Market gardens and horticultural colleges weed young row crops by hand, because a tractor packs the soil and a boom sprayer wets everything. They need a small battery field rover, driven by radio, that straddles one row. It spot-sprays ahead of itself, doses single plants through two shielded outlets, and loosens the surface with a small powered harrow. It works on flat beds whose soil is already loose.

One person walks behind it and must reach a stop button from there. Releasing that button must not start anything. Filling and charging are daily jobs and should not mean opening the machine. Two people lift it into a van.

The maker is a small machine and sheet-metal shop. It can keep one simple moulding tool, and it cannot machine anything true after welding.

| Need | Target or limit |
|---|---|
| Yearly volume | 60 |
| Row spacing (given) | 650 mm |
| Wheels from any row's centre line | at least 240 mm |
| Length x width x height | at most 1,150 x 850 x 600 mm |
| Empty mass | at most 20 kg |
| Payload, mostly liquid | 3 kg |
| Liquid per fill | at least 1.5 l |
| Liquid pressure at the outlets | 2 bar |
| Push of stalks or soil on a tool's working end | 30 N |
| Working speed | at least 0.2 m/s |
| Sideways travel of the dosing outlets and of the harrow | at least 200 mm |
| Dosing height above ground | adjustable from 100 to 175 mm |
| Harrow depth / clearance when raised | at least 25 / 50 mm |
| Supply | 12.8 V battery |
| Work per charge, drives, harrow and pump at full rating | at least 45 minutes |
| Weather | IP23 |

**Design reasoning**

**What the row and the soil ask**

Rows at 650 mm put the wheels in the alleys, so I set the track at 657. With 96 mm tyres the inner faces run 280 from the straddled row, and the outer faces 273 from the next.

I size the drive for 17.2 kg empty plus 3 kg of load, about 198 N. Turning on the spot is the hard case for the wheels. One wheel on a hump is the hard case for the structure: I let it carry half the weight, 100 N, with 80 N of side scrub.

**Six wheels that do not steer**

Steered wheels would need more motors and pivots, down in the dirt. I steer by skidding; whether growers accept the scuffed soil is still to be asked. With friction of 0.8 and a 95 mm tyre radius, six wheels need 198 / 6 x 0.8 x 0.095 = 2.5 N m each on average, and a rear wheel, with about a fifth of the weight, needs 3.0. Four would average 3.8. A 22 mm planetary gearmotor gives 3.0 continuously and 4.3 at peak, so six it is. At 24 rpm they make 0.24 m/s.

Two wheels a side stand close together in front and one behind, on axles 270 and 550 apart. A pivoting bogie would keep all six loaded, but it needs bearings, stops and a link between the sides. On flat beds I make the frames rigid and leave the small bumps to foam-backed tyres. On a real hump some wheels will hang, and the loaded ones may stall while turning.

The frames are sawn 25 mm slotted 6063 profile, which also hides the cables. Friction in slot nuts alone could let a mitre creep. So each corner has two 3 mm S355 connectors in the side slots, with 5 mm spring pins through connectors and core. The hump case bends a front knee most, sideways by about 46 N m. Connectors 17.6 apart then carry 2.6 kN, or 124 MPa on the 7 x 3 mm left beside a pin. With the 28 N m in the frame's plane it comes to about 340, too close to S355's yield of 355, so the connectors need a stronger steel before release.

**Keeping the wheel off the gearbox**

A side force of 80 N at the tyre makes 7.6 N m. On a bare 6 mm motor shaft that is 360 MPa before any drive torque. So the gearhead sits inside a hollow turned spindle, and the hub runs round it on two 35 x 47 x 7 bearings, 39.5 apart. A keyed plate passes torque only.

The bracket between leg and spindle is a milled U whose floor is just 28 x 4 mm. The hump case puts 100 x 118 + 80 x 81.5 = 18.3 N m there, or 245 MPa, and about 260 in the cheek below the leg. That is too close to yield for 6061, so the bracket is 7075, at about 500; its sharp inner corners still need a radius. It also bends: just over 1 degree of camber at rest, about 6 in the hump case.

The one moulding tool goes to the PA6 rim, at 360 a year. Tyres are bought, and the outer discs are printed.

**A box that nobody can machine true**

The box is 1.2 mm 5052 sheet, bent, welded and powder coated. Welding moves it, so what must span it later has about 2 mm of play, or shims. Two profile cross members drop in between the walls and are shimmed at each end. The side frames, through blocks at the members' ends, and both tool slides fasten to them, which keeps tool loads out of the thin floor.

The lid slides 22 mm home with its sponge gasket still unsqueezed; two screws then draw it down ramps. A partition keeps tank and pump away from battery and board. Filler and charge socket are outside.

**Two tools, two slides**

One shared slide would be lighter, but dosing aims at plants and the harrow aims between them. Each tool gets its own. A belt would need a brake; a Tr8 x 2 screw has a lead angle of 5 degrees and, under 50 % efficient, holds itself. With 0.08 N m at 30 % efficiency it pushes 2π x 0.08 x 0.3 / 0.002 = 75 N, against the 30 N asked.

The lowered dosing tubes put 30 N at 281 mm below the screw, 8.4 N m. A long block on a size 9 profile rail, rated about 18, takes that, with an 8 mm rod on the other side. The harrow makes 30 x 0.395 = 11.9 N m, and a stone can triple that for a moment, so its carriage has two rails and four blocks.

The tubes are 20 mm aluminium, with the jets just inside their mouths against drift. One motor lifts both through two M5 screws. Each slides on an 8 mm rod, which sees 146 MPa at its root; the mouth gives about 3 mm under the full push.

**A harrow that meets stones**

Four rotors at 38 mm pitch are geared together one to one. Straight tines on long arms would foul the next hub, so the carriers are short and the tines are cranked outward. The worked band is about 179 wide.

A stone can put the whole drive torque on one tine. A slip clutch caps it: 840 N on two faces at 10 mm radius, with friction of 0.12, slips at 2 N m. At the inner tines' radius of 21 mm that is 94 N, and 400 MPa in 5 mm of hardened 42CrMo4, which yields at about 900; fatigue at the pin hole is still to be worked out.

The harrow hangs on a ram with an acetal piston, inside a 38 mm post. Soil push jams the piston sideways, which costs roughly 95 N of friction; weight adds about 20. The lift motor gives 0.7 N m, or 0.38 at the screw after the step-up gears, which makes about 350 N. A key in the ram takes the yaw. The encoder ends the working depth 10 mm before the lower stop.

**Liquid, current and leads**

The spray nozzle sits 399 above ground in a fixed spout, turned 45 degrees down. Its jet lands about 120 mm ahead of the front tyres. Pump, valves, 2 litre tank and 12 Ah battery are bought.

Wheel cables run in the leg slots and enter through slit grommets. The tools' leads hang in loops to a split gland, with a mast holding the harrow's cable clear of its tines. Two relays in series feed the motors, each with its own contact of the stop button, and only the start button pulls them in again.

**Building and mending**

The box is welded first, then come cross members, side frames and wheel drives. Slides, wiring and tank follow, then the two tool units, the wheels and the lid. The harrow head comes off with one pinch screw and its cable. A wheel comes off with its snapped-in disc and four screws.

**Against the brief**

- Wheels from the rows: met, 273 mm at the tighter side against 240.
- Size: met, 1,010 x 753 x 531 mm against 1,150 x 850 x 600.
- Mass: my sum of the groups is 17.2 kg against 20, and the specification carries it. Met on paper; to be weighed.
- Payload of 3 kg: the brackets carry it, but the front knees need the stronger connectors. In a turn on the spot a rear wheel then needs all of its motor's continuous 3.0 N m, so long turns are to be tested.
- Liquid: 1.7 l go in before the level warning, but about 0.2 l stay below the tank's outlet. That leaves 1.5 l with no margin, so the outlet must sit lower; to be tested.
- Pressure: to be tested. Each 0.8 mm jet passes about 0.8 x 0.50 mm² x 20 m/s = 0.48 l/min at 2 bar, and the pump gives 0.6, so with two outlets open the pressure would fall. The controller therefore opens only one at a time. A bypass that opens at 2 bar would still leave too little, since valve and hose take their share. At 0.48 l/min I reckon 0.1 bar for the hose, 0.2 for its four barbs, 0.2 for the 1.5 mm drilling in the tube's cap and 0.1 for the feed pipe, 0.6 in all. So the bypass is adjustable and set to 2.8 bar, which leaves 2.8 - 0.6 - 2 = 0.2 bar for the valve. How much the valve takes is to be measured; the setting may follow it, but must stay below the valves' 3 bar. Then 2 bar is to be measured at each of the three outlets, as the pump may give less than 0.6 at the higher setting, and a jet needs 0.48.
- Tool push: 146 MPa in the tube rods, whose steel yields above 340; the 3 mm give at the tubes is to be tested for aim.
- Speed: 0.24 m/s against 0.2, without wheel slip; in loose soil to be tested.
- Sideways travel: met, 262 mm between the stops for the tubes and 242 for the harrow; the end sensors take up to 20 of each, which leaves at least 222 against 200.
- Dosing height: met, 84 to 199 mm against 100 to 175.
- Harrow: depth met, 30 mm against 25. It clears 60 at the stop, but about 54 at the home sensor, less tyre sink, against 50: to be tested.
- Supply: met, 12.8 V.
- Duty: 12 Ah at 13 A is 55 minutes; to be tested.
- IP23: to be tested.
- Stop: the button faces the operator on the rear wall, 470 above ground. Standing fingertips hang at about 650, and the rear tyres reach 240 further back, so the button must move up and back. The reach, and that its release starts nothing, are to be tested.

Some weak spots stay. The harrow's travel is off centre: at its right end, seen from the front, the nearest tine passes only 16 mm from the row's line, against 48 on the left, and the end sensors can take 10 of either. The slide must move 16 right; until then work on the right needs an offset path. At full speed the rover advances 57 mm per rotor turn, so a fine tilth means driving slower, or a faster gearhead. The post's wiper touches the piston only when the harrow is more than 13 mm deep; above that the post's mouth is open from below, and a sleeve on the ram must still close it.

design.py (build123d, millimetres) builds the pieces and their assembly, and ends with product, the parts list, where each made piece names the folder of its shop programs. Its other words: bodies: what moves as one, the first standing still; joins: how the copies of a body hold; joints: a tree, each at 0 in the pose drawn; stops: copies that meet at the end of a range; couples: gears, screws, belts and cables; rolls: how it runs on the floor; cables: drawn only; order: each copy with the way it comes from, and how far; show: about six seconds of the product at work; along: threaded on before the wire is fixed; digs: goes into the ground; carries: the load of its use; yearly: how many are made in a year; spec: the ratings, loads, sizes and flows of such a product; drives: what moves each axis; tools: tool points with their payload. Part 1 of 5:

FILE: design.py
"""Six-wheeled field rover with a spray spout, two shielded dosing tubes and a small power harrow. x across, y rearward, z up."""

import math

from build123d import *


CLEAR = {2: 2.2, 3: 3.4, 4: 4.5, 5: 5.5, 6: 6.6}  # clearance holes by thread
PITCH = {2: 0.4, 3: 0.5, 4: 0.7, 5: 0.8, 6: 1}
SUNK_HEAD = 6.72  # ISO 10642 M3
LEAD_IN = 0.4  # chamfer at seats and shaft ends
TIGHT = 0.02  # off the seat of a pressed bearing, bush or dowel; half as much for a small bearing

# Slotted profile 25 x 25, slot 6, 0.73 kg/m, for the T-slot nuts of that slot
PROFILE = 25
PROFILE_CORNER = 1.5
SLOT = 6.2
LIP = 2.2
SLOT_ROOM = 14.4  # width under the lips
SLOT_FLOOR = 4.3  # from the profile's axis
WEB_STEP = 1.2  # makes the diagonal webs 1.7 thick
CORE_BORE = 5

# Side frames, in (y, z)
FRAME_X = 223
AXLE_Z = 95
AXLES_Y = (-460, -190, 360)
BOLT_Z = 114
RAIL_Z = 397.5
FRONT_SLOPE = 45
REAR_SLOPE = 58
FOOT = 24  # a leg runs on past its bolt
BOGIE = (AXLES_Y[1] - AXLES_Y[0]) / 2
FORK = (AXLES_Y[0] + BOGIE, BOLT_Z + BOGIE)
BOGIE_LEG = BOGIE / math.cos(math.radians(FRONT_SLOPE))
UPPER_LEG = (RAIL_Z - FORK[1]) / math.sin(math.radians(FRONT_SLOPE))
REAR_LEG = (RAIL_Z - BOLT_Z) / math.sin(math.radians(REAR_SLOPE))
FRONT_KNEE = (FORK[0] + UPPER_LEG * math.cos(math.radians(FRONT_SLOPE)), RAIL_Z)
REAR_KNEE = (AXLES_Y[2] - REAR_LEG * math.cos(math.radians(REAR_SLOPE)), RAIL_Z)
RAIL = REAR_KNEE[0] - FRONT_KNEE[0]
CONNECTOR_T, CONNECTOR_W, CONNECTOR_END, CONNECTOR_SCREW_AT = 3, 12, 7, 21  # flat connectors in the side slots; a set screw in each arm holds them under the lips
CONNECTOR_PIN, CONNECTOR_PIN_L, CONNECTOR_PINS_AT = 5, 20, (13, 29)  # two spring pins through both connectors and the core keep each bar's end shut
NOTCH_END, NOTCH_FLOOR, NOTCH_W, NOTCH_R = 10, 6, 22, 2.2  # lets the fork connector out of the branch
DOWEL, DOWEL_RISE = 2, 12.5  # clocks a motor bracket above its bolt
CROSS_Y, CROSS_MEMBER, CORE_TAP = 132, 369, 16  # it drops in between the walls' flanges
SHIM_T = 1.5  # at each of its ends; chosen from 0 to 3 in steps of 0.5 to suit the welded and coated box
RAIL_SCREWS_AT, BLOCK_WING_T, BLOCK_WING_END = (19, 37), 6, 7  # from a cross member toward the middle of the box, through its block's wing
RAIL_SCREWS_Y = [end * (CROSS_Y - at) for end in (-1, 1) for at in RAIL_SCREWS_AT]
RAIL_HOLES = [(y, CLEAR[5]) for y in RAIL_SCREWS_Y] + [(y, CLEAR[6]) for y in (-CROSS_Y, CROSS_Y)]
SPACER_W, SPACER_T, SPACER_END, SPACER_EYE = 22, 3, 9, 11  # its eye takes the frame screw's head

# Wheel drive; z runs outboard along the axle from the bracket's outer face
BRACKET_L, BRACKET_W, BRACKET_H, BRACKET_T = 60, 28, 50, 4
BRACKET_DROP = 15.5  # axle above the bracket's underside
BRACKET_CHEEK = 29
BRACKET_X = FRAME_X - PROFILE / 2 - BRACKET_T + BRACKET_L
WHEEL_CAN, WHEEL_CAN_L = 17, 39
WHEEL_GEARHEAD, WHEEL_GEARHEAD_L, WHEEL_MOTOR_Z = 22, 42, 53  # inside the spindle
WHEEL_MOTOR_PCD, WHEEL_MOTOR_BOSS = 17, 12
KEYED_SHAFT, KEY, KEY_L, WHEEL_KEY_L, KEYWAY_TO = 6, 2, 8, 12, 4  # DIN 6885 keys 2 x 2
SPINDLE_L, SPINDLE_SHIELD, SPINDLE_HOLE = 56, 44, 3.5
SPINDLE_WAIST, SPINDLE_WAIST_Z, HUB_NECK, HUB_NECK_Z = 24.4, (13.5, 43.5), 47.6, (17, 42)  # both are turned thin between the bearings
SPINDLE_SCREWS = [(x, y) for x in (-10.5, 10.5) for y in (-9.3, 9.3)]
WHEEL_BEARING = (35, 47, 7)  # 6807
WHEEL_BEARINGS_Z = (5, 44.5)
CIRCLIP_GROOVE, CIRCLIP_SLOT, CIRCLIP_T, CIRCLIP_W = 33.9, 1.6, 1.5, 2.3  # snap ring SW 35: it has no lugs, which would rub on the thin outer ring
HUB_D, HUB_NOSE, HUB_WAIST, HUB_FLANGE, HUB_END, HUB_PCD, HUB_SCREWS = 58, 52, 44.6, 12.5, 61.5, 52.6, 4
PLATE_T, PLATE_SPIGOT, PLATE_BOSS, PLATE_BOSS_H = 2.5, 1.5, 14, 9
PLATE_WINDOW, PLATE_WINDOW_PCD = 13, 30  # four lighten it, and the rim covers them
WHEEL_MID = 62
RIM_D, RIM_W, RIM_WALL, RIM_RING, RIM_DISH, RIM_RIBS = 117, 90, 1.8, 105, 2, 6
RIM_PAD = 97  # the raised middle of the inboard face, inside a ring groove
RIM_FILLET = 0.5
RIM_DRAFT = 0.4  # on half the width
RIM_BARREL, RIM_MOUTH, RIM_FLANGE, BEAD_W, BEAD_RIB = 109, 106.6, 2, 4, (115, 1.4)  # each bead of the tyre sits between a flange and a rib
RIM_WINDOW, RIM_WINDOW_DROP = (8, 4), 11  # four take the disc's fingers and vent the tyre
DISC_T, DISC_SKIRT = 1.5, 3
FINGER_W, FINGER_T, FINGER_BARB, PRY_NOTCH = 7, 1.4, 0.6, (10, 0.8)
TYRE_D, TYRE_W, TYRE_WALL = 190, 96, 1.8
TYRE_CROWN, TYRE_BULGE, TYRE_SHOULDER = 84, 71, 44  # radii of the carcass, and its half width under the lugs
CHEVRONS, CHEVRON_PHASE = 18, 19
LUG_W, LUG_SWEEP, LUG_ROOT = 24.5, 25.5, 76
LUG_BEVEL, LUG_BEVEL_TURN = ((82, 43.8), (90, 39), (97.4, 12)), 8  # radius and half width, square to the lug's ends
LUG_TOP = 92.2  # flat, so that its corners come to about the tyre's diameter
LUG_RIM = 3  # the lugs are cored from inside
BEAD_TOP = 61  # its radius; the foam ring backs tread and side walls above it

# Box of bent sheet
BOX_W, BOX_L, BOX_TOP = 415, 352, 531
SHEET, BEND = 1.2, 2.8
ROUND = SHEET + BEND
FLOOR_Z = RAIL_Z - PROFILE / 2  # its upper face
UNDER_Z = FLOOR_Z - SHEET
GASKET_W, GASKET_T, GASKET_GAP = 5, 3, 2  # soft closed-cell EPDM sponge, 20 kPa at this squeeze
WALL_TOP = BOX_TOP - SHEET - GASKET_GAP
WALL_H, WALL_MID = WALL_TOP - FLOOR_Z, (WALL_TOP + FLOOR_Z) / 2
FLANGE, LAP = 20, 16
PANEL_W, PANEL_L = BOX_W - 2 * ROUND, BOX_L - 2 * ROUND
SIDE_WALL_L, LAP_H = BOX_L - 2 * SHEET, WALL_H - 2 * ROUND - 2
JIG_PIN, JIG_PINS_X, JIG_PIN_IN = 4, (-155, 155), 12  # pins through the floor and its lower flange place each wall for welding
WELD_PLAY = 2  # left beside all that must fit the welded and coated box
CATCH_W, CATCH_BODY, CATCH_TOE, CATCH_H, CATCH_SCREW, CATCH_TAP = 10, 9, 18, 18, 13, 12
CATCH_LAND, CATCH_RAMP, CATCH_EASE = 8, 4, 1.3  # the lid slides free above its gasket, and its screws draw it down these ramps
CATCH_X, CATCH_Y, LID_SLIDE = 150, -100, 22
SIDE_NOTCH, REAR_NOTCH = 9, 6  # in the walls' flanges, clear of the catches' flanks: one screw places the lid, and the other has a slot
RIB, RIB_T, RIB_L, RIBS_X, RIBS_Y = 12, 1.5, 270, (-146, 146), (-121, 125)  # angles that keep the lid flat on its gasket
PARTITION_Y, PARTITION_H, PARTITION_WAY = -30, 130, (150, 475)
SEAM, TAB_W, TABS_X = 0.1, 20, (-100, 100)  # it fills the side walls' channels and has tabs in the floor; its seams are stitch welded and closed with sealant
FLAP_LAP, FLAP_PRESS, FLAP_PLAY = 10, 0.5, 1  # a sponge flap on it shuts the gap under the lid and round the lid's ribs
GROMMET_HOLE, GROMMET_BORE, GROMMET_D = 16, 12, 21
FLOOR_WAYS = {"left": (-168, -2), "right": (168, -2), "hoses": (96, -78)}
GLAND_AT, GLAND_HOLE = (16, 0), 20.2  # split M20 gland: the plugs pass its hole, and it grips the five leads that move
HOSE_CLIP, HOSE_CLIP_X, LEAD_CLIP, CLIP_W, CLIP_T, CLIP_REACH = 10, 0, 3, 10, 1.2, 8  # nylon P-clips for M4; that of the hoses hangs at the middle of their travel
FILLER_AT, FILLER_HOLE = (-52, 430), 18.2  # y and z on the left wall: the tank is filled and drained here
CONTROLS_Z, SWITCH_X, STOP_X, START_X = 470, -70, 0, 70  # on the rear wall, facing the operator
SWITCH_HOLE, STOP_HOLE, START_HOLE = 23, 22.3, 16.2
DRAINS, DRAIN = ((-172, -50), (85, -42), (-180, -152), (-178, 100), (178, 90), (60, -8), (-180, 152)), 8  # at both ends of each bay
SPOUT, SPOUT_Z, SPOUT_REACH, SPOUT_NOSE, SPOUT_FACE, SPOUT_TILT = 20, 435, 94, 39, 35, 45
SPOUT_WALL, SPOUT_PLUG, SPOUT_WAY, SPOUT_SPIGOT = 2, 10, 10, 12.4
SPOUT_SCREWS, SPOUT_PLATE = ((6.5, 6.5), (-6.5, -6.5)), (36, 130, 3)
NOZZLE_D, NOZZLE_L, NOZZLE_AT, RANGER_D, RANGER_AT = 8, 19, 26, 12, 10  # from the nose's upper edge

# Inside the box
BATTERY, BATTERY_AT = (151, 98, 95), (-75, 52)
TANK, TANK_AT = (210, 89, 120), (-40, -75)
STANDPIPE, STANDPIPE_BORE, STANDPIPE_TOP, STANDPIPE_DROP, STANDPIPE_AT = 19, 16, 112, 8, (0, 17)  # vent and overflow, with seven times the inlet's area; it passes the floor
SENDER_AT, SENDER_HOLE, SENDER_NECK, SENDER_HEAD = (-40, 22), 20, 6, (28, 4)  # the level sender screws into a boss in the tank's top, M20 x 1.5
STRAP_W, STRAP_FOOT, STRAP_HOLE, PAD_L = 15, 18, 11.5, 120
CLINCH_HOLE, STANDOFF_HOLE, STANDOFF_L = 5.4, 4.2, 8
PUMP_AT, VALVES_AT, UNIT_SCREWS_Y = (122, -76), (167, -66), (-26, 26)
PORTS_X, PORTS_Y, PORT_TOP = -10, (-24, -8, 8, 24), 26
HOSE_D, FILL_HOSE_D, HOSE_LAP, HOSE_BAND = 5, 11, 9, (0.5, 4)  # each hose is pushed so far over its barb, and a band clamps it behind the bead
SOCKET_AT, SOCKET_HOLE = (-125, -5.5), 12.2
AERIAL_AT, AERIAL_HOLE = (98, -4), 6.5
FUSES_AT, FUSE_SCREWS_X, FUSE_BASE = (-167, 449), (-10, 10), 4  # x and z on the partition
BOARD, BOARD_T, BOARD_CORNER, BOARD_AT = (160, 100), 1.6, 3, (105, 61)
BOARD_SCREWS = [(x, y) for x in (-75, 75) for y in (-45, 45)] + [(-58, 4), (-15, 4), (45, 4)]
BOARD_Z = UNDER_Z + STANDOFF_L
CELL_PITCH = 30  # a cell of the board drives two motors
MOTOR_SOCKETS = ("left front", "left middle", "left rear", "tube lift", "tiller lift", "front slide", "rear slide", "right rear", "right middle", "right front")
SOCKETS = {name: ((i - 4.5) * CELL_PITCH / 2, -36) for i, name in enumerate(MOTOR_SOCKETS)}
SOCKETS |= {"battery": (-70, 7), "tiller": (-8, 13.5), "stop": (-14, 44), "start": (-3, 44), "pump": (52, 14), "valves": (68, 14), "level": (68, 4), "ranger": (56, 43), "aerial": (24, 40)}
SOCKETS |= {f"limit {i + 1}": (50 + 16 * (i % 2), 24 + 9 * (i // 2)) for i in range(4)} | {"limit 5": (22, 4), "limit 6": (4, 4)}

# Cross slides; x runs from the tray's outer face, z from the lead screw
SLIDE_ENDS, SLIDES_Y, SLIDE_Z = (270, 239), (-142, 142), 365  # front, rear
SLIDE_L, SLIDE_W, SLIDE_DROP, SLIDE_WALL = 410, 66, 19, 7
BEAM_T, BEAM_OVER = 3, 3
SLIDE_TOP = UNDER_Z - BEAM_T - SLIDE_Z
BEAM_SCREWS_X = ((-380, -295, -210, -124), (-380, -315, -250, -176, -124))
BEAM_WINDOWS_X, BEAM_WINDOW_Y, BEAM_WINDOW = (-338, -252, -166), -14, (78, 26)  # over the front slide's rod
BEAM_SCREW_Y = SLIDES_Y[1] - CROSS_Y  # a driver passes between lead screw and rail
PLATE_SCREWS_Y = 13
TRAY_L, TRAY_FLOOR, TRAY_END, TRAY_END_H = 76, 9, 6, 30
TRAY_POCKET = (68, 60, 7)  # underneath
SLIDE_MOTOR, SLIDE_MOTOR_L, SLIDE_MOTOR_BOSS, SLIDE_MOTOR_PCD = 19, 56, 9, 15
SMALL_SHAFT, SMALL_FLAT, MOTOR_SEAT = 4, 0.5, 3
COUPLING_D, COUPLING_L, COUPLING_X = 12, 18, -74.5
HANGER_X, HANGER_W, HANGER_DROP = -101, 36, 11
END_X = SLIDE_WALL - SLIDE_L
END_NOTCH = (26, 6)  # the tube pinions pass here
ROD_D, ROD_HOLE, ROD_Y, ROD_SEAT = 8, 8.02, -23, 4  # the front slide's guide rod; the rear slide shares end plate and tray, and leaves their rod seats empty
TRACK_L, TRACK_W, TRACK_H, TRACK_PITCH, TRACK_SINK, TRACK_Y = 300, 9, 6.5, 20, 3.5, 24  # miniature profile rails, size 9, screwed to the beams from end to end
TRACKS_Y = ((TRACK_Y,), (-TRACK_Y, TRACK_Y))  # one behind the front slide's screw takes the tubes' moment
RUNNER_L, RUNNER_HOLES = (39.9, 28.9), ((16, 15), (10, 15))  # their long and standard runner blocks
RUNNER_W, RUNNER_TOP, RUNNER_GAP, RUNNER_TAP = 20, 10, 2, 3
RUNNERS_X = ((0,), (-15.5, 15.5))
SMALL_BEARING, BEARING_WAY = (5, 13, 4), 10.5  # 695: its journal lies inside the lead screw's root of 5.5
LIFT_BEARING, STOUT_BEARING, STOUT_WAY = (5, 19, 6), (6, 19, 6), 15  # 635 and 626
WAVE_WASHER, WAVE_T, WAVE_H = (10.4, 12.8), 0.2, 0.9  # behind the end plate's bearing, which floats
SCREW_D, SCREW_LEAD = 8, 2  # Tr8 x 2
NUT_BODY, NUT_L, NUT_FLANGE, NUT_FLANGE_T, NUT_PCD, NUT_RECESS = 10.2, 15, 22, 3.5, 16, 23
LIMIT_D, LIMIT_PITCH, LIMIT_L, LIMIT_GAP, LIMIT_Y, LIMITS_X = 5, 0.5, 26, 0.5, 8.5, (END_X + 10, HANGER_X - 10)
BLOCK_L, BLOCK_W, BLOCK_TOP, BLOCK_DROP, BLOCK_RECESS = (40, 60), 72, 12, 13, 7
BLOCK_HOLLOW, BLOCK_WEB = 20, 14  # behind the nut
BLOCK_EAR, EAR_PLAY = 3, 0.05  # ears on the rear carriage key the cheeks of its cradle
BUSH_D, BUSH_L = 15, 17  # LM8SUU
CARRIAGES_X = (35.5, 26)
CRADLE_L, CRADLE_CHEEK, CRADLE_DROP, CRADLE_TOP, CRADLE_FLOOR, CRADLE_LEDGE = (78, 44), 6, 36, 13, 9, 2
CRADLE_SCREWS_Z = ((8.5, -4), (-4, -4))  # in the front and rear cheek of each
CRADLE_W = BLOCK_W + 2 * CRADLE_CHEEK
DECK = CRADLE_FLOOR - CRADLE_DROP  # the cradle floor's upper face
TUBE_MOTOR, TUBE_MOTOR_L, TUBE_MOTOR_BOSS, TUBE_MOTOR_PCD = 16, 46, 8, 12
LIFT_MOTOR, LIFT_MOTOR_L = 22, 65  # with the face of the wheel motors
LIFT_MODULE, LIFT_FACE, LIFT_HUB, LIFT_GEAR_Z, BACKLASH = 0.8, 5, 5.5, DECK + 2.5, 0.08

# Dosing tubes
TUBE_D, TUBE_WALL, TUBE_L, TUBE_PITCH, TUBE_TOP = 20, 1, 130, 64, 312
TUBE_STROKE, CAP_L, CAP_D = 115, 26, 18.3
TUBE_RISE = SLIDE_Z - CRADLE_DROP - TUBE_TOP
TUBE_ROD_AT, TUBE_ROD_SEAT, TUBE_ROD_PLAY = (0, -3.6), 8, 0.1  # the pin that carries and guides a tube
TUBE_ROD_L = TUBE_ROD_SEAT + TUBE_STROKE + CAP_L
TUBE_SCREW, TUBE_SCREW_AT, TUBE_THREAD = 5, (2, 4.5), 134  # behind it
TUBE_WHEEL_TEETH, TUBE_PINION_TEETH = 62, 18
TUBE_BUSH_D, TUBE_BUSH_L, TUBE_BUSH_FLANGE = 6, 7, (8, 1)
PIPE_D, PIPE_BORE, PIPE_THREAD, PIPE_TAP, PIPE_DRILL = 4, 2, 6, 7.2, 8.4  # M4 at both ends, with thread sealant
PIPE_RADIUS, PIPE_ANGLE, FEED_RADIUS, FEED_D = 5.7, 143, 4.8, 1.5  # a fine drilling leads from the port to the pipe
PORT_DROP, PORT_D, BARB_SEAT, BARB_TAP, BARB_DRILL = 13, 9, 1.9, 6.1, 7.3  # the hose barb seals on a spot face of the cap, and its collar pins the cap in its tube
BARB_L, BARB_THREAD, BARB_COLLAR, BARB_RING, BARB_GROOVE = 15, 3, (8.4, 2.2), (5, 1), (7.5, 0.75)  # its O-ring is squeezed by a quarter
JET_D, JET_L, JET_SET_BACK, JET_ORIFICE = 6, 13, 4, 0.8  # it rides just inside the tube's mouth
HOME_SENSOR, HOME_SCREW, HOME_GAP = (23, 8, 7.4), 16, 1  # sees the left tube at the top of its stroke

# Tiller post and lift
POST_Y, POST_D, POST_BORE, POST_END = -21, 38, 34, 195
POST_FLANGE, POST_FLANGE_T, POST_BAR, POST_SCREWS, POST_SPIGOT = 40, 4, 54, 32, 2
POST_WEB = 3  # under the lift's bearing; the piston stops on it at the top
POST_L = SLIDE_Z - CRADLE_DROP - POST_END
TILLER_RANGE = (-40, 60)  # the encoder ends the working depth at 30, short of the lower stop
LIFT_WHEEL_TEETH, LIFT_PINION_TEETH = 52, 28
PISTON_L, PISTON_LIP, PISTON_PLAY = 60, 2, 0.15  # a cup over the ram's head
PISTON_TOP = SLIDE_Z - CRADLE_DROP + POST_SPIGOT - POST_WEB - TILLER_RANGE[1]
GUIDE_KEY, GUIDE_FLOOR, GUIDE_SINK, GUIDE_DROP = (20, 8, 7), 11.5, 3.2, 17.5  # DIN 6885 C, sunk in the ram's head: it takes the harrow's yaw
GUIDE_PLAY, GUIDE_OVERRUN = 0.1, 1  # it never meets the ends of the post's slot
SHROUD_BORE, SHROUD_D, SHROUD_L, SHROUD_LIP, SHROUD_MOUTH = 38.3, 40.8, 126.5, 1.2, 35  # shuts the post's slot and holds the wiper
SHROUD_SLIT, SHROUD_LUG, SHROUD_BOSS = (1.5, 26), (13, 9, 10), (13, 28)  # its pinch clamp, and the boss of the home sensor
NUT_TRAP, NUT_TRAP_X = (2.8, 8.3, 9.6), 25  # takes the inner one of that sensor's two nuts
SHROUD_CLIP, SHROUD_CLIP_AT = 5.8, (25.5, 87)  # holds the leads of lift motor and sensor
WIPER_BORE, WIPER_T = 33.6, 0.5
RAM_D = 20
RAM_HEAD, RAM_BORE, RAM_SPIGOT, RAM_SPIGOT_L, RAM_PLAY = 30, 10.5, 18, 12, 0.03  # its spigot slips into the neck
RAM_KEY, RAM_KEY_FLOOR, RAM_KEYWAY_TO = (10, 4, 4), 6.5, 10.8  # DIN 6885 A: it clocks the harrow
PINCH_X, PINCH_SEAT, PINCH_RECESS, PINCH_SLIT = -10.2, 7.5, 8, (2, 20)  # an M4 screw shuts the neck's slit, which is then sealed with silicone; it lies in a notch of the spigot
LIFT_NUT, LIFT_NUT_L = 14, 12
STOP_COLLAR, STOP_PIN = (5, 10, 6), 1.5  # DIN 705 B, on the lead screw's tail: the nut stops on it at the bottom
BOSS_D, BOSS_H, NECK_D, NECK_H, NECK_FLATS, BOSS_PCD = 48, 34, 33, 39, 30, 40.4
TILLER_GEARHEAD, TILLER_GEARHEAD_L, TILLER_CAN, TILLER_CAN_L, TILLER_PCD, TILLER_BOSS = 32, 27, 26, 36, 26, 16
LEAD_D, LEAD_WAY, LEAD_WAY_Z = 4.6, 5, 27.5  # the tiller motor's cable, and its slot up from the housing's rim
MAST, MAST_X, MAST_H, MAST_SLIT, MAST_BEND_Z = 9, -37, 143, 3.8, 46  # carries that cable up, clear of the tines
SADDLE_T, SADDLE_ANGLE, SADDLE_SCREWS, SADDLE_SCREW_Z = 3, 68, (156, 204), 14  # its foot on the housing

# Tiller head; z runs from its upper face, y from the row of rotors
HEAD_TOP, HEAD_L, HEAD_W, HEAD_H = 87, 212, 78, 26
SCALLOPS, SCALLOP_PITCH, SCALLOP_RISE, CUSP = 5, 34, 3, 5.5
SOLE_T, HEAD_GASKET_T, HEAD_GASKET_GAP = 2.5, 0.5, 0.4
HEAD_WALL, HEAD_ROOF, HEAD_SPINE, HEAD_CORNER, HEAD_BOSS = 2.5, 2, 8, 4.2, 10
ROTOR_MODULE, ROTOR_TEETH, ROTOR_FACE, ROTOR_COLLAR, ROTOR_HUB = 1, 38, 4, 10.4, 8
ROTOR_FLANGE, ROTOR_FLOAT, SLIP = 0.8, 0.2, 0.02  # gear and bearings slip on, against the shaft's flange
ROTOR_GEAR_HOLES, ROTOR_GEAR_HOLE, ROTOR_GEAR_PCD = 6, 8, 23
ROTOR_PITCH = ROTOR_MODULE * ROTOR_TEETH
ROTORS_X = [(i - 1.5) * ROTOR_PITCH for i in range(4)]
ROTOR_ANGLE = 45
DRIVE_X = 3  # off the middle, so that the pinion meets one gear only
DRIVE_AT = (DRIVE_X, math.sqrt(ROTOR_PITCH**2 - (ROTORS_X[2] - DRIVE_X) ** 2))
# Slip clutch: the pinion turns between the hub's flange and a keyed plate, greased. 840 N on two faces of 10 mean radius slip at 2 N m.
CLUTCH_D, CLUTCH_FLANGE, CLUTCH_PLATE_T, CLUTCH_PLAY = 26, 1.7, 1.5, 0.05
CLUTCH_BODY, CLUTCH_L, CLUTCH_FLATS, CLUTCH_THREAD, CLUTCH_PITCH = 12, 12.8, 10, 7.5, 1  # M12 x 1
DISC_SPRING, DISC_SPRING_H, CLUTCH_NUT = (25, 12.2, 0.9), 1.1, (18, 6)  # DIN 2093 B, 1.6 high when free
HEAD_SCREWS = [(i * ROTOR_PITCH, y) for i in range(-2, 3) for y in (-32.5, 32.5) if i or y < 0]
HEAD_DOWELS = ((-101, 0), (101, 0))
SOLE_BEARING = (8, 19, 6)  # 698
SEAL, SEAL_SEAT = (8, 14, 3), 13.9
ROTOR_GEAR_Z = -HEAD_SPINE - ROTOR_FLOAT - ROTOR_HUB / 2
ROTOR_BEARINGS_Z = (-HEAD_SPINE, ROTOR_GEAR_Z - ROTOR_HUB / 2 - ROTOR_FLANGE - SOLE_BEARING[2])
CARRIER_Z, CARRIER_T, CARRIER_W, CARRIER_HUB, CARRIER_PIN = -34, 6, 10, 14, 2
TINE_D, TINE_LEAN, TINE_POINTS = 5, 8, (32, 30)
TINE_SEAT, TINE_SHANK, TINE_BEND, TINE_CRANK, TINE_CRANK_L = 14, 10, 7.5, 45, 10  # cranked out of short carriers, which pass each other with room for a stone
RAM_Z = HEAD_TOP + BOSS_H + NECK_H
RAM_L = PISTON_TOP - PISTON_LIP - RAM_Z

LOW = (Align.CENTER, Align.CENTER, Align.MIN)
HIGH = (Align.CENTER, Align.CENTER, Align.MAX)


def polar(radius, angle):
    return radius * math.cos(math.radians(angle)), radius * math.sin(math.radians(angle))


def facing(at, way):
    """A place whose z axis points that way."""
    return Location(Plane(at, z_dir=way))


def half_section(points):
    """The (radius, z) outline of a round piece, to revolve about z."""
    with BuildSketch(Plane.XZ) as section:
        with BuildLine():
            Polyline(*points, close=True)
        make_face()
    return section.sketch


def gear_section(module, teeth):
    """Involute teeth of 20 degrees, one of them on +x."""
    pitch = module * teeth / 2
    base, root, tip = pitch * math.cos(math.radians(20)), pitch - 1.25 * module, pitch + module
    involute = lambda r: math.tan(a := math.acos(base / r)) - a
    half = lambda r: math.degrees((math.pi * module / 2 - BACKLASH) / (2 * pitch) + involute(pitch) - involute(max(r, base)))
    with BuildSketch() as tooth:
        with BuildLine():
            for side in (-1, 1):
                ThreePointArc(*(polar(r, side * half(r)) for r in (root, pitch, tip)))
            Line(polar(tip, -half(tip)), polar(tip, half(tip)))
            Line(polar(root, -half(root)), polar(root, half(root)))
        make_face()
    with BuildSketch() as section:
        Circle(root)
        with PolarLocations(0, teeth):
            add(tooth.sketch)
    return section.sketch


# Side frames. Each profile lies along x, with its upper face toward +y.


def profile_section():
    half, room = PROFILE / 2, SLOT_ROOM / 2
    flank = [(half, SLOT / 2), (half - LIP, SLOT / 2), (half - LIP, room), (room + WEB_STEP, room), (SLOT_FLOOR, SLOT_FLOOR - WEB_STEP)]
    with BuildSketch(Plane.YZ) as section:
        RectangleRounded(PROFILE, PROFILE, PROFILE_CORNER)
        with PolarLocations(0, 4):
            Polygon(*flank, *((u, -v) for u, v in flank[::-1]), align=None, mode=Mode.SUBTRACT)
        Circle(CORE_BORE / 2, mode=Mode.SUBTRACT)
    return section.sketch


# From, to, and the mitre at each end
CUTS = {
    "top rail": (0, RAIL, -FRONT_SLOPE / 2, REAR_SLOPE / 2),
    "upper leg": (PROFILE / 2, UPPER_LEG, 0, FRONT_SLOPE / 2),
    "lower leg": (-FOOT, BOGIE_LEG, 0, FRONT_SLOPE),
    "branch": (0, BOGIE_LEG + FOOT, -FRONT_SLOPE, 0),
    "rear leg": (0, REAR_LEG + FOOT, -REAR_SLOPE / 2, 0),
    "cross member": (-CROSS_MEMBER / 2, CROSS_MEMBER / 2, 0, 0),
}
# The dowel of the motor bracket stands plumb above the bolt, in the lip of either side face
LEG_DOWELS = {name: (bolt + polar(DOWEL_RISE, 90 - slope)[0], polar(DOWEL_RISE, 90 - slope)[1]) for name, bolt, slope in (("lower leg", 0, FRONT_SLOPE), ("branch", BOGIE_LEG, -FRONT_SLOPE), ("rear leg", REAR_LEG, -REAR_SLOPE))}
DOWEL_DEEP = LIP + 0.5
PINNED_ENDS = {"top rail": (0, 1), "upper leg": (0, 1), "lower leg": (1,), "branch": (0,), "rear leg": (0,), "cross member": ()}
BAR_PINS = {name: [CUTS[name][end] + (1 - 2 * end) * at for end in ends for at in CONNECTOR_PINS_AT] for name, ends in PINNED_ENDS.items()}


def cut_profile(name):
    start, end, first, last = CUTS[name]
    with BuildPart() as bar:
        extrude(profile_section(), amount=2 * RAIL, both=True)
        split(bisect_by=Plane((start, 0, 0), z_dir=polar(1, -first)), keep=Keep.TOP)
        split(bisect_by=Plane((end, 0, 0), z_dir=polar(1, -last)), keep=Keep.BOTTOM)
        if name in LEG_DOWELS:
            with Locations(*((*LEG_DOWELS[name], side * PROFILE / 2) for side in (-1, 1))):
                Cylinder(DOWEL / 2 + 0.05, 2 * DOWEL_DEEP, mode=Mode.SUBTRACT)
        for x in BAR_PINS[name]:
            with Locations((x, 0)):
                Hole(CONNECTOR_PIN / 2)
    return bar.part


def make_top_rail():
    return cut_profile("top rail")


def make_upper_leg():
    return cut_profile("upper leg")


def make_lower_leg():
    return cut_profile("lower leg")


def make_rear_leg():
    return cut_profile("rear leg")


def make_cross_member():
    bar = cut_profile("cross member")
    with BuildPart() as member:
        add(bar)
        with Locations(*(facing((way * CROSS_MEMBER / 2, 0, 0), (way, 0, 0)) for way in (-1, 1))):
            Hole(6 / 2, CORE_TAP)  # M6
    return member.part


def make_branch():
    bar = cut_profile("branch")
    with BuildPart() as branch:
        add(bar)
        with BuildSketch(Plane.XZ.offset(-NOTCH_FLOOR)):
            with Locations((NOTCH_END, 0)):
                RectangleRounded(2 * PROFILE, NOTCH_W, NOTCH_R, align=(Align.MAX, Align.CENTER))
        extrude(amount=-PROFILE, mode=Mode.SUBTRACT)
    return branch.part


# Each arm of a connector: its bar, its direction, and how far from the corner that bar begins
CONNECTOR_ARMS = {
    "fork": (("upper leg", FRONT_SLOPE, PROFILE / 2), ("lower leg", 180 + FRONT_SLOPE, 0), ("branch", -FRONT_SLOPE, 0)),
    "front knee": (("top rail", 0, 0), ("upper leg", 180 + FRONT_SLOPE, 0)),
    "rear knee": (("top rail", 180, 0), ("rear leg", -REAR_SLOPE, 0)),
}
CONNECTOR_THREADS = {name: [polar(start + CONNECTOR_SCREW_AT, angle) for _, angle, start in arms] for name, arms in CONNECTOR_ARMS.items()}
CONNECTOR_HOLES = {name: [polar(start + at, angle) for _, angle, start in arms for at in CONNECTOR_PINS_AT] for name, arms in CONNECTOR_ARMS.items()}


def slot_connector(name):
    with BuildPart() as connector:
        with BuildSketch():
            for _, angle, start in CONNECTOR_ARMS[name]:
                arm = start + CONNECTOR_PINS_AT[-1] + CONNECTOR_END - CONNECTOR_W / 2
                with Locations(polar(arm / 2, angle)):
                    SlotCenterToCenter(arm, CONNECTOR_W, rotation=angle)
            with Locations(*CONNECTOR_HOLES[name]):
                Circle(CONNECTOR_PIN / 2, mode=Mode.SUBTRACT)
            with Locations(*CONNECTOR_THREADS[name]):
                Circle(5 / 2, mode=Mode.SUBTRACT)  # M5
        extrude(amount=CONNECTOR_T)
    return connector.part


def make_front_knee_connector():
    return slot_connector("front knee")


def make_rear_knee_connector():
    return slot_connector("rear knee")


def make_fork_connector():
    return slot_connector("fork")


MEMBER_BLOCK_T, MEMBER_BLOCK_END = (BOX_W - CROSS_MEMBER) / 2 - SHEET - SHIM_T, RAIL_SCREWS_AT[-1] + BLOCK_WING_END


def member_block_outline():
    """Seen along y: the wall at x = 0, the cross member's axis on z = 0. Either way up, it rests on the wall's flange and clears its bend."""
    half = PROFILE / 2 - SHEET
    return [(0, half - BEND), (0, BEND - half), (BEND, -half), (MEMBER_BLOCK_T, -half), (MEMBER_BLOCK_T, half), (BEND, half)]


def make_member_block():
    with BuildPart() as block:
        with BuildSketch(Plane.XZ.offset(PROFILE / 2)):
            Polygon(*member_block_outline(), align=None)
        extrude(amount=-PROFILE / 2 - MEMBER_BLOCK_END)
        with Locations((BLOCK_WING_T, PROFILE / 2, 0)):
            Box(MEMBER_BLOCK_T, MEMBER_BLOCK_END, PROFILE, align=(Align.MIN, Align.MIN, Align.CENTER), mode=Mode.SUBTRACT)
        with Locations(Plane.YZ):
            Hole(CLEAR[6] / 2)
            with Locations(*((at, 0) for at in RAIL_SCREWS_AT)):
                Hole(CLEAR[5] / 2)
    return block.part


def make_member_shim():
    with BuildPart() as shim:
        with BuildSketch():
            RectangleRounded(PROFILE, PROFILE, PROFILE_CORNER)
            SlotCenterPoint((0, -PROFILE / 2), (0, 0), CLEAR[6], mode=Mode.SUBTRACT)  # it drops over the frame screw
        extrude(amount=SHIM_T)
    return shim.part


def make_rail_spacer():
    with BuildPart() as pad:
        with BuildSketch():
            with Locations((RAIL_SCREWS_AT[-1] / 2, 0)):
                RectangleRounded(RAIL_SCREWS_AT[-1] + 2 * SPACER_END, SPACER_W, 2)
            Circle(SPACER_EYE / 2, mode=Mode.SUBTRACT)
            with Locations(*((at, 0) for at in RAIL_SCREWS_AT)):
                Circle(CLEAR[5] / 2, mode=Mode.SUBTRACT)
        extrude(amount=SPACER_T)
    return pad.part


# Wheels. The axle is z, and y points up.


def make_motor_bracket():
    bolt = BOLT_Z - AXLE_Z
    with BuildPart() as bracket:
        with Locations((0, -BRACKET_DROP, 0)):
            Box(BRACKET_W, BRACKET_H, BRACKET_L, align=(Align.CENTER, Align.MIN, Align.MAX))
        with Locations((0, BRACKET_T - BRACKET_DROP, -BRACKET_T)):
            Box(BRACKET_W, BRACKET_H, BRACKET_L - 2 * BRACKET_T, align=(Align.CENTER, Align.MIN, Align.MAX), mode=Mode.SUBTRACT)
        with Locations((0, BRACKET_CHEEK - BRACKET_DROP, 0)):
            Box(BRACKET_W, BRACKET_H, BRACKET_T, align=(Align.CENTER, Align.MIN, Align.MAX), mode=Mode.SUBTRACT)
        Hole(WHEEL_CAN / 2 + 0.1, BRACKET_T)
        with Locations(*SPINDLE_SCREWS):
            Hole(3 / 2, BRACKET_T)  # M3
        with Locations((0, bolt, -BRACKET_L)):
            Hole(CLEAR[5] / 2, BRACKET_T)
        with Locations((0, bolt + DOWEL_RISE, -BRACKET_L)):
            Hole(DOWEL / 2, BRACKET_T)
    return bracket.part


def spindle_outline():
    """Outside and inside of a round piece, each as (radius, z) with z rising."""
    seat, shoulder, groove, c = WHEEL_BEARING[0] / 2, WHEEL_BEARINGS_Z[0], WHEEL_BEARINGS_Z[1] + WHEEL_BEARING[2], LEAD_IN
    bore, shield = WHEEL_GEARHEAD / 2 + 0.1, SPINDLE_SHIELD / 2
    outside = [(shield - c, 0), (shield, c), (shield, shoulder - 1), (seat + 1.5, shoulder - 1), (seat + 1.5, shoulder), (seat, shoulder), (seat, groove), (CIRCLIP_GROOVE / 2, groove), (CIRCLIP_GROOVE / 2, groove + CIRCLIP_SLOT), (seat, groove + CIRCLIP_SLOT), (seat, SPINDLE_L - c), (seat - c, SPINDLE_L)]
    inside = [(bore + c, 0), (bore, c), (bore, WHEEL_MOTOR_Z), (WHEEL_MOTOR_BOSS / 2, WHEEL_MOTOR_Z), (WHEEL_MOTOR_BOSS / 2, SPINDLE_L)]
    return outside, inside


def turned_section(outline):
    outside, inside = outline
    return half_section(outside + inside[::-1])


def waist_section(diameter, start, end):
    return half_section([(diameter / 2, start), (HUB_D, start), (HUB_D, end), (diameter / 2, end)])


def make_spindle():
    with BuildPart() as spindle:
        revolve(turned_section(spindle_outline()), Axis.Z)
        revolve(waist_section(SPINDLE_WAIST, *SPINDLE_WAIST_Z), Axis.Z, mode=Mode.SUBTRACT)
        with Locations(*SPINDLE_SCREWS):
            Hole(SPINDLE_HOLE / 2)
        with PolarLocations(WHEEL_MOTOR_PCD / 2, 4):
            with Locations((0, 0, SPINDLE_L)):
                Hole(CLEAR[3] / 2, SPINDLE_L - WHEEL_MOTOR_Z)
    return spindle.part


def hub_outline():
    seat, (inner, outer), c = (WHEEL_BEARING[1] - TIGHT) / 2, WHEEL_BEARINGS_Z, LEAD_IN
    flange = HUB_END - HUB_FLANGE
    outside = [(HUB_NOSE / 2 - c, inner), (HUB_NOSE / 2, inner + c), (HUB_NOSE / 2, flange - 3), (HUB_D / 2, flange), (HUB_D / 2, HUB_END - c), (HUB_D / 2 - c, HUB_END)]
    inside = [(seat + c, inner), (seat, inner + c), (seat, inner + WHEEL_BEARING[2]), (HUB_WAIST / 2, inner + WHEEL_BEARING[2]), (HUB_WAIST / 2, outer), (seat, outer), (seat, HUB_END - c), (seat + c, HUB_END)]
    return outside, inside


HUB_HOLES = [polar(HUB_PCD / 2, 45 + 360 * k / HUB_SCREWS) for k in range(HUB_SCREWS)]
TAP_DEEP = 9  # of a blind M3 or M4 thread
DRILL_DEEP = 11


def make_hub():
    with BuildPart() as hub:
        revolve(turned_section(hub_outline()), Axis.Z)
        revolve(waist_section(HUB_NECK, *HUB_NECK_Z), Axis.Z, mode=Mode.SUBTRACT)
        with Locations(*((x, y, HUB_END) for x, y in HUB_HOLES)):
            CounterBoreHole(2.5 / 2, 3 / 2, TAP_DEEP, DRILL_DEEP)  # M3
    return hub.part


def drive_plate_outline():
    spigot, top, bore, c = WHEEL_BEARING[1] / 2 - 0.03, PLATE_T + PLATE_BOSS_H, KEYED_SHAFT / 2, LEAD_IN
    outside = [(spigot - c, -PLATE_SPIGOT), (spigot, c - PLATE_SPIGOT), (spigot, 0), (HUB_D / 2, 0), (HUB_D / 2, PLATE_T - c), (HUB_D / 2 - c, PLATE_T), (PLATE_BOSS / 2, PLATE_T), (PLATE_BOSS / 2, top - c), (PLATE_BOSS / 2 - c, top)]
    return outside, [(bore + c, -PLATE_SPIGOT), (bore, c - PLATE_SPIGOT), (bore, top)]


PLATE_GRUB_Z = PLATE_T + PLATE_BOSS_H / 2
PLATE_WINDOWS = [polar(PLATE_WINDOW_PCD / 2, 360 * k / HUB_SCREWS) for k in range(HUB_SCREWS)]


def make_drive_plate():
    with BuildPart() as plate:
        revolve(turned_section(drive_plate_outline()), Axis.Z)
        Box(KEYWAY_TO, KEY, 4 * PLATE_BOSS_H, align=(Align.MIN, Align.CENTER, Align.CENTER), mode=Mode.SUBTRACT)
        with Locations(*HUB_HOLES):
            Hole(CLEAR[3] / 2)
        with Locations(*PLATE_WINDOWS):
            Hole(PLATE_WINDOW / 2)
        with Locations(facing((0, 0, PLATE_GRUB_Z), (-1, 0, 0))):
            Cylinder(3 / 2, PLATE_BOSS / 2, align=LOW, mode=Mode.SUBTRACT)  # M3
    return plate.part


RIM_IN, RIM_OUT, RIM_SEAT = WHEEL_MID - RIM_W / 2, WHEEL_MID + RIM_W / 2, HUB_END + PLATE_T
RIM_EYE, RIM_FLOOR = PLATE_BOSS + 2, RIM_IN + RIM_DISH + RIM_WALL
RIM_ROOT = RIM_MOUTH / 2 - 2 * RIM_DRAFT  # the barrel's inner radius at the dish
RIM_WINDOWS = [polar(RIM_MOUTH / 2, 45 + 90 * k) for k in range(4)]


def rim_windows():
    """They run along y, the way that the mould's jaws open."""
    with BuildPart() as windows:
        with Locations(*((x, y, RIM_OUT - RIM_WINDOW_DROP) for x, y in RIM_WINDOWS)):
            Box(RIM_WINDOW[0], 2 * RIM_WINDOW[0], RIM_WINDOW[1], align=HIGH)
    return windows.part


def make_rim():
    barrel, rib, cup, dish = RIM_BARREL / 2, BEAD_RIB[0] / 2, HUB_D / 2 + 0.1, RIM_IN + RIM_DISH
    seat, pad, face = RIM_FLANGE + BEAD_W, RIM_PAD / 2, dish - RIM_WALL
    edge = [(RIM_D / 2, 0), (RIM_D / 2, RIM_FLANGE - 0.1), (barrel, RIM_FLANGE), (barrel, seat), (rib, seat + 0.1), (rib, seat + BEAD_RIB[1] - 0.1), (barrel, seat + BEAD_RIB[1])]
    inboard = [(RIM_EYE / 2, RIM_SEAT), (cup, RIM_SEAT), (cup + RIM_DRAFT + 0.1, face), (pad - 0.2, face), (pad, dish), (RIM_RING / 2 - 0.2, dish), (RIM_RING / 2, RIM_IN)]
    outside = [(r, RIM_IN + z) for r, z in edge] + [(r, RIM_OUT - z) for r, z in edge[::-1]] + [(RIM_MOUTH / 2, RIM_OUT)]
    outboard = [(RIM_ROOT, RIM_FLOOR), (pad - RIM_WALL, RIM_FLOOR), (pad - RIM_WALL - 0.2, dish), (cup + RIM_WALL + RIM_DRAFT + 0.1, dish), (cup + RIM_WALL, RIM_SEAT + RIM_WALL), (RIM_EYE / 2, RIM_SEAT + RIM_WALL)]
    windows = rim_windows()
    with BuildPart() as rim:
        revolve(half_section(inboard + outside + outboard), Axis.Z)
        fillet([e for e in rim.edges().filter_by(GeomType.CIRCLE) if any(math.dist((e.radius, e.arc_center.Z), p) < 0.01 for p in (inboard[1], outboard[0], *outboard[2:4]))], RIM_FILLET)
        with BuildSketch(Plane.XY.offset(dish)):
            with PolarLocations((cup + barrel) / 2 + 0.3, RIM_RIBS):
                Rectangle(barrel - cup - RIM_WALL, 1.4)
        extrude(amount=13, taper=1)
        add(windows, mode=Mode.SUBTRACT)
        with Locations(*((x, y, RIM_SEAT + RIM_WALL) for x, y in HUB_HOLES)):
            Hole(CLEAR[3] / 2, RIM_WALL)
    return rim.part


def make_wheel_disc():
    mouth, ring, sunk = RIM_MOUTH / 2 - 0.25, RIM_RING / 2, 0.7 - DISC_T
    back, barb, catch = mouth - FINGER_T, mouth + 0.15 + FINGER_BARB, 0.1 - RIM_WINDOW_DROP
    face = [(0, 0.5), (ring - 0.2, 0.5), (ring, DISC_T), (RIM_D / 2, DISC_T), (RIM_D / 2, 0), (mouth, 0), (mouth, -DISC_SKIRT), (back, -DISC_SKIRT), (back, sunk), (0, sunk)]
    finger = [(back, -DISC_SKIRT), (mouth, -DISC_SKIRT), (mouth, catch), (barb, catch - barb + mouth), (mouth - 0.2, catch - 3.4), (back, catch - 3.4)]  # lets go at 45 degrees
    with BuildPart() as disc:
        revolve(half_section(face), Axis.Z)
        arc = math.degrees(FINGER_W / mouth)
        with PolarLocations(0, len(RIM_WINDOWS), 45 - arc / 2):
            add(revolve(half_section(finger), Axis.Z, arc, mode=Mode.PRIVATE))
        with Locations((0, -RIM_MOUTH / 2 - 1, 0)):
            Box(PRY_NOTCH[0], RIM_D, PRY_NOTCH[1], align=(Align.CENTER, Align.MAX, Align.MIN), mode=Mode.SUBTRACT)  # for a blade
    return disc.part


def carcass(inset=0, bore=RIM_D / 2 + 0.1):
    """The tyre without its lugs, less so much all round."""
    bead, shoulder = (bore, RIM_W / 2 - inset), (TYRE_CROWN - inset, TYRE_SHOULDER - inset / 2)
    with BuildPart() as ring:
        with BuildSketch(Plane.XZ):
            with BuildLine():
                ThreePointArc(bead, (TYRE_BULGE, TYRE_W / 2 - inset), shoulder)
                mirror(about=Plane.XZ)
                Line(shoulder, (shoulder[0], -shoulder[1]))
                Line(bead, (bore, -bead[1]))
            make_face()
        revolve(axis=Axis.Z)
    return ring.part


def chevrons(sunk=0, inset=0):
    """The ring of flat lugs with their bevelled ends, or of their hollows."""
    apex, half = -(LUG_W + LUG_SWEEP) / 2, TYRE_SHOULDER
    tail, bevel = apex + LUG_SWEEP, [(r - sunk, w - sunk) for r, w in ((0, LUG_BEVEL[0][1]), *LUG_BEVEL)]
    with BuildPart() as lug:
        with BuildSketch(Plane.XZ.offset(-LUG_ROOT).reverse()):
            Polygon((apex, 0), (tail, -half), (tail + LUG_W, -half), (apex + LUG_W, 0), (tail + LUG_W, half), (tail, half), align=None)
            if inset:
                offset(amount=-inset, kind=Kind.INTERSECTION)
        extrude(amount=LUG_TOP - sunk - LUG_ROOT)
        with BuildSketch(Plane.YZ.rotated((0, 0, -LUG_BEVEL_TURN))):
            Polygon(*((r, -w) for r, w in bevel), *bevel[::-1], align=None)
        extrude(amount=TYRE_D, both=True, mode=Mode.INTERSECT)
    return PolarLocations(0, CHEVRONS) * lug.part

def bead_section(way):
    barrel, outer, inner = RIM_BARREL / 2 + 0.05, RIM_W / 2 - RIM_FLANGE - 0.05, RIM_W / 2 - RIM_FLANGE - BEAD_W + 0.05
    lip = RIM_D / 2 + 0.1
    return half_section([(r, way * z) for r, z in ((barrel, inner), (lip, inner), (BEAD_TOP, outer - 1), (BEAD_TOP, outer + 2), (lip, outer + 1), (lip, outer), (barrel, outer))])


def make_tyre():
    outside, lugs, room, hollows = carcass(), chevrons(), carcass(TYRE_WALL), chevrons(TYRE_WALL, LUG_RIM)
    with BuildPart() as tyre:
        add([outside, *lugs])
        add([room, *hollows], mode=Mode.SUBTRACT)
        for way in (-1, 1):
            revolve(bead_section(way), Axis.Z)
    return tyre.part


def make_tyre_foam():
    room, between = carcass(TYRE_WALL), RIM_W - 2 * (RIM_FLANGE + BEAD_W + BEAD_RIB[1])
    with BuildPart() as foam:
        add(room)
        Hole(BEAD_TOP + 0.1)
        Cylinder(BEAD_TOP + 1, between)
        Hole(RIM_BARREL / 2)
    return foam.part


# Box. A wall's outer face lies on z = 0, with x along it, y up and its flanges toward +z.


def channel_section(plane, width, leg):
    with BuildSketch(plane) as section:
        with Locations((0, leg)):
            RectangleRounded(width, 2 * leg, ROUND)
            RectangleRounded(width - 2 * SHEET, 2 * (leg - SHEET), BEND, mode=Mode.SUBTRACT)
        Rectangle(width, leg, align=(Align.CENTER, Align.MIN), mode=Mode.INTERSECT)
    return section.sketch


def flanged_wall(length):
    half, mitre = length / 2, FLANGE - ROUND
    with BuildPart() as wall:
        extrude(channel_section(Plane.YZ, WALL_H, FLANGE), amount=half, both=True)
        with BuildSketch(Plane.XZ):
            Polygon((-half, 0), (half, 0), (half, ROUND), (half - mitre, FLANGE), (mitre - half, FLANGE), (-half, ROUND), align=None)
        extrude(amount=WALL_H, both=True, mode=Mode.INTERSECT)
        with Locations(*(facing((x, -WALL_H / 2, JIG_PIN_IN), (0, -1, 0)) for x in JIG_PINS_X)):
            Hole(JIG_PIN / 2, SHEET)
    return wall.part


def cut_outs(holes):
    """Each as (x, y, diameter), or as (x, y, width, length) for a slot along x."""
    with BuildSketch() as sketch:
        for x, y, d, *length in holes:
            with Locations((x, y)):
                if length:
                    SlotOverall(*length, d)
                else:
                    Circle(d / 2)
    return sketch.sketch


# Holes of the sheets
FRONT_WALL_HOLES = [(0, SPOUT_Z - WALL_MID, SPOUT_SPIGOT + 0.2), *((-x, SPOUT_Z - WALL_MID + z, 3.2) for x, z in SPOUT_SCREWS)]
LID_SCREW_Y, LID_HOLE = BOX_TOP - SHEET - CATCH_SCREW + 0.45 - WALL_MID, 5.2  # they take the screws while the lid still rides high
REAR_WALL_HOLES = [(-CATCH_X, LID_SCREW_Y, LID_HOLE), (CATCH_X, LID_SCREW_Y, LID_HOLE, LID_HOLE + 2 * WELD_PLAY)]
REAR_WALL_HOLES += [(x, CONTROLS_Z - WALL_MID, d) for x, d in ((SWITCH_X, SWITCH_HOLE), (STOP_X, STOP_HOLE), (START_X, START_HOLE))]
SIDE_WALL_HOLES = [(y, RAIL_Z - WALL_MID, d) for y, d in RAIL_HOLES]
FILLER_WALL_HOLES = [*SIDE_WALL_HOLES, (FILLER_AT[0], FILLER_AT[1] - WALL_MID, FILLER_HOLE)]
PARTITION_HOLES = [(-PARTITION_WAY[0], PARTITION_WAY[1] - FLOOR_Z, GROMMET_HOLE), *((-FUSES_AT[0] - x, FUSES_AT[1] - FLOOR_Z, CLINCH_HOLE) for x in FUSE_SCREWS_X)]
STRAP_SCREWS = [(x + way * (size[0] / 2 + SHEET + STRAP_HOLE), y) for size, (x, y) in ((BATTERY, BATTERY_AT), (TANK, TANK_AT)) for way in (-1, 1)]
STANDOFFS = [(BOARD_AT[0] + x, BOARD_AT[1] + y) for x, y in BOARD_SCREWS]
UNIT_SCREWS = [(x, y + dy) for x, y in (PUMP_AT, VALVES_AT) for dy in UNIT_SCREWS_Y]
BEAM_SCREWS = [[(end + x, math.copysign(CROSS_Y, y)) for x in xs] for end, y, xs in zip(SLIDE_ENDS, SLIDES_Y, BEAM_SCREWS_X)]
TRACK_X, TRACK_HOLES = (END_X + HANGER_X) / 2, TRACK_L // TRACK_PITCH
TRACK_SCREWS = [[(TRACK_X + (i - (TRACK_HOLES - 1) / 2) * TRACK_PITCH, y) for y in ys for i in range(TRACK_HOLES)] for ys in TRACKS_Y]
TRACK_RELIEFS = [(end + x, middle + y) for end, middle, screws in zip(SLIDE_ENDS, SLIDES_Y, TRACK_SCREWS) for x, y in screws]  # for the screws' tips; the beams close them
LIMITS = [(end + x, y + math.copysign(LIMIT_Y, y)) for end, y in zip(SLIDE_ENDS, SLIDES_Y) for x in LIMITS_X]
HOSE_STUD = (HOSE_CLIP_X, FLOOR_WAYS["hoses"][1] + CLIP_REACH + HOSE_CLIP / 2)
OVERFLOW_AT = (TANK_AT[0] + STANDPIPE_AT[0], TANK_AT[1] + STANDPIPE_AT[1])
JIG_PINS = [spot for at in JIG_PINS_X for way in (-1, 1) for spot in ((at, way * (BOX_L / 2 - JIG_PIN_IN)), (way * (BOX_W / 2 - JIG_PIN_IN), at))]
FLOOR_HOLES = [(x, y, d) for spots, d in ((STRAP_SCREWS, CLINCH_HOLE), (STANDOFFS, STANDOFF_HOLE), (UNIT_SCREWS, CLEAR[4]), (sum(BEAM_SCREWS, []), 5 + 2 * WELD_PLAY), (TRACK_RELIEFS, CLEAR[3]), (DRAINS, DRAIN), (JIG_PINS, JIG_PIN), (LIMITS, LIMIT_D + 1)) for x, y in spots]
FLOOR_HOLES += [(*at, GROMMET_HOLE) for at in FLOOR_WAYS.values()] + [(*GLAND_AT, GLAND_HOLE), (*HOSE_STUD, 4), (*OVERFLOW_AT, STANDPIPE + 2), (*SOCKET_AT, SOCKET_HOLE), (*AERIAL_AT, AERIAL_HOLE)]
FLOOR_HOLES += [(x, PARTITION_Y + SHEET / 2, SHEET + 2 * SEAM, TAB_W + 2 * SHEET) for x in TABS_X]


def make_front_wall():
    blank = flanged_wall(PANEL_W)
    with BuildPart() as wall:
        add(blank)
        for x, y, d in FRONT_WALL_HOLES:
            with Locations((x, y)):
                Hole(d / 2, SHEET)
    return wall.part


CATCH_STEP, CATCH_EDGE = GASKET_GAP + SHEET, FLANGE - SHEET - REAR_NOTCH  # the flange's underside below the lid, and its edge behind a catch's tip


def side_notches():
    """In a side wall's upper flange, whose edge lies on y = 0. A catch drops in at one end, and slides under the other."""
    home, drop = CATCH_EDGE - CATCH_Y, LID_SLIDE + CATCH_TOE + CATCH_BODY + WELD_PLAY - CATCH_Y
    with BuildSketch() as notches:
        with GridLocations(home + drop, 0, 2, 1):
            Rectangle(drop - home, SIDE_NOTCH, align=(Align.CENTER, Align.MAX))
    return notches.sketch


def rear_notches():
    with BuildSketch() as notches:
        with GridLocations(2 * CATCH_X, 0, 2, 1):
            Rectangle(CATCH_W + 2 * WELD_PLAY, REAR_NOTCH, align=(Align.CENTER, Align.MAX))
    return notches.sketch


def notched_wall(length, notches, holes, laps=False):
    blank, openings = flanged_wall(length), cut_outs(holes)
    with BuildPart() as wall:
        add(blank)
        if laps:
            extrude(channel_section(Plane.XZ, SIDE_WALL_L, LAP), amount=LAP_H / 2, both=True)
        with BuildSketch(Plane.XZ.offset(-WALL_H / 2)):
            with Locations((0, FLANGE)):
                add(notches)
        extrude(amount=ROUND, both=True, mode=Mode.SUBTRACT)
        extrude(openings, amount=SHEET, mode=Mode.SUBTRACT)
    return wall.part


def make_rear_wall():
    return notched_wall(PANEL_W, rear_notches(), REAR_WALL_HOLES)


def make_side_wall():
    return notched_wall(SIDE_WALL_L - 2 * ROUND, side_notches(), SIDE_WALL_HOLES, laps=True)


def make_filler_wall():
    return notched_wall(SIDE_WALL_L - 2 * ROUND, side_notches(), FILLER_WALL_HOLES, laps=True)


def make_floor():
    holes = cut_outs(FLOOR_HOLES)
    with BuildPart() as floor:
        with BuildSketch():
            RectangleRounded(PANEL_W, PANEL_L, 2)
            add(holes, mode=Mode.SUBTRACT)
        extrude(amount=SHEET)
    return floor.part


def make_lid():
    with BuildPart() as lid:
        with BuildSketch():
            RectangleRounded(PANEL_W, PANEL_L, 1)
        extrude(amount=SHEET)
    return lid.part


def make_lid_rib():
    with BuildPart() as angle:
        with BuildSketch():
            Rectangle(RIB, RIB_T, align=Align.MIN)
            Rectangle(RIB_T, RIB, align=Align.MIN)
        extrude(amount=RIB_L / 2, both=True)
    return angle.part


def make_lid_gasket():
    with BuildPart() as gasket:
        with BuildSketch():
            RectangleRounded(PANEL_W - 1, PANEL_L - 1, 2)
            RectangleRounded(PANEL_W - 1 - 2 * GASKET_W, PANEL_L - 1 - 2 * GASKET_W, 2, mode=Mode.SUBTRACT)
        extrude(amount=GASKET_T)
    return gasket.part


def catch_outline():
    """Seen from the side: the toe's tip is at x = 0, the lid on y = 0."""
    back, land, eased = -CATCH_TOE - CATCH_BODY, CATCH_LAND - CATCH_TOE, -CATCH_STEP - CATCH_EASE
    return [(back, 0), (-CATCH_TOE, 0), (-CATCH_TOE, -CATCH_STEP), (land, -CATCH_STEP), (land + CATCH_RAMP, eased), (-BEND, eased), (0, eased - BEND), (0, -CATCH_H), (back, -CATCH_H)]


def make_lid_catch():
    outline = catch_outline()
    with BuildPart() as catch:
        with BuildSketch() as side:
            Polygon(*outline[::-1], align=None)
            fillet([side.vertices().sort_by_distance(outline[k])[0] for k in (2, 4)], 2.6)
        extrude(amount=CATCH_W / 2, both=True)
        with Locations(facing((0, -CATCH_SCREW, 0), (1, 0, 0))):
            Cylinder(4 / 2, CATCH_TAP, align=HIGH, mode=Mode.SUBTRACT)  # M4
            Cylinder(3.3 / 2, CATCH_TAP + 2, align=HIGH, mode=Mode.SUBTRACT)
    return catch.part


BETWEEN_FLANGES = BOX_W - 2 * FLANGE
UPWARD, DOWNWARD = (Align.CENTER, Align.MIN), (Align.CENTER, Align.MAX)


def make_partition():
    holes = cut_outs(PARTITION_HOLES)
    with BuildPart() as partition:
        with BuildSketch():
            with Locations((0, WALL_H / 2)):
                RectangleRounded(BOX_W - 2 * (SHEET + SEAM), WALL_H - 2 * (SHEET + SEAM), BEND)
            Rectangle(BETWEEN_FLANGES - 1, PARTITION_H, align=UPWARD)
            with Locations((0, PARTITION_H)):
                Rectangle(BETWEEN_FLANGES - FLAP_LAP, WALL_H, align=UPWARD, mode=Mode.SUBTRACT)
            with Locations(*((x, 0) for x in TABS_X)):
                Rectangle(TAB_W, SHEET, align=DOWNWARD)
            add(holes, mode=Mode.SUBTRACT)
        extrude(amount=SHEET)
    return partition.part


def make_partition_flap():
    """The lid's underside lies on y = 0."""
    with BuildPart() as flap:
        with BuildSketch():
            with Locations((0, FLAP_PRESS)):
                Rectangle(BETWEEN_FLANGES, FLAP_PRESS + WALL_H + GASKET_GAP - PARTITION_H + FLAP_LAP, align=DOWNWARD)
            for x in RIBS_X:
                for width, depth in ((RIB, RIB_T), (RIB_T, RIB)):
                    with Locations((x + math.copysign(width / 2, x), 0)):
                        Rectangle(width + 2 * FLAP_PLAY, 2 * depth, mode=Mode.SUBTRACT)
        extrude(amount=GASKET_T)
    return flap.part
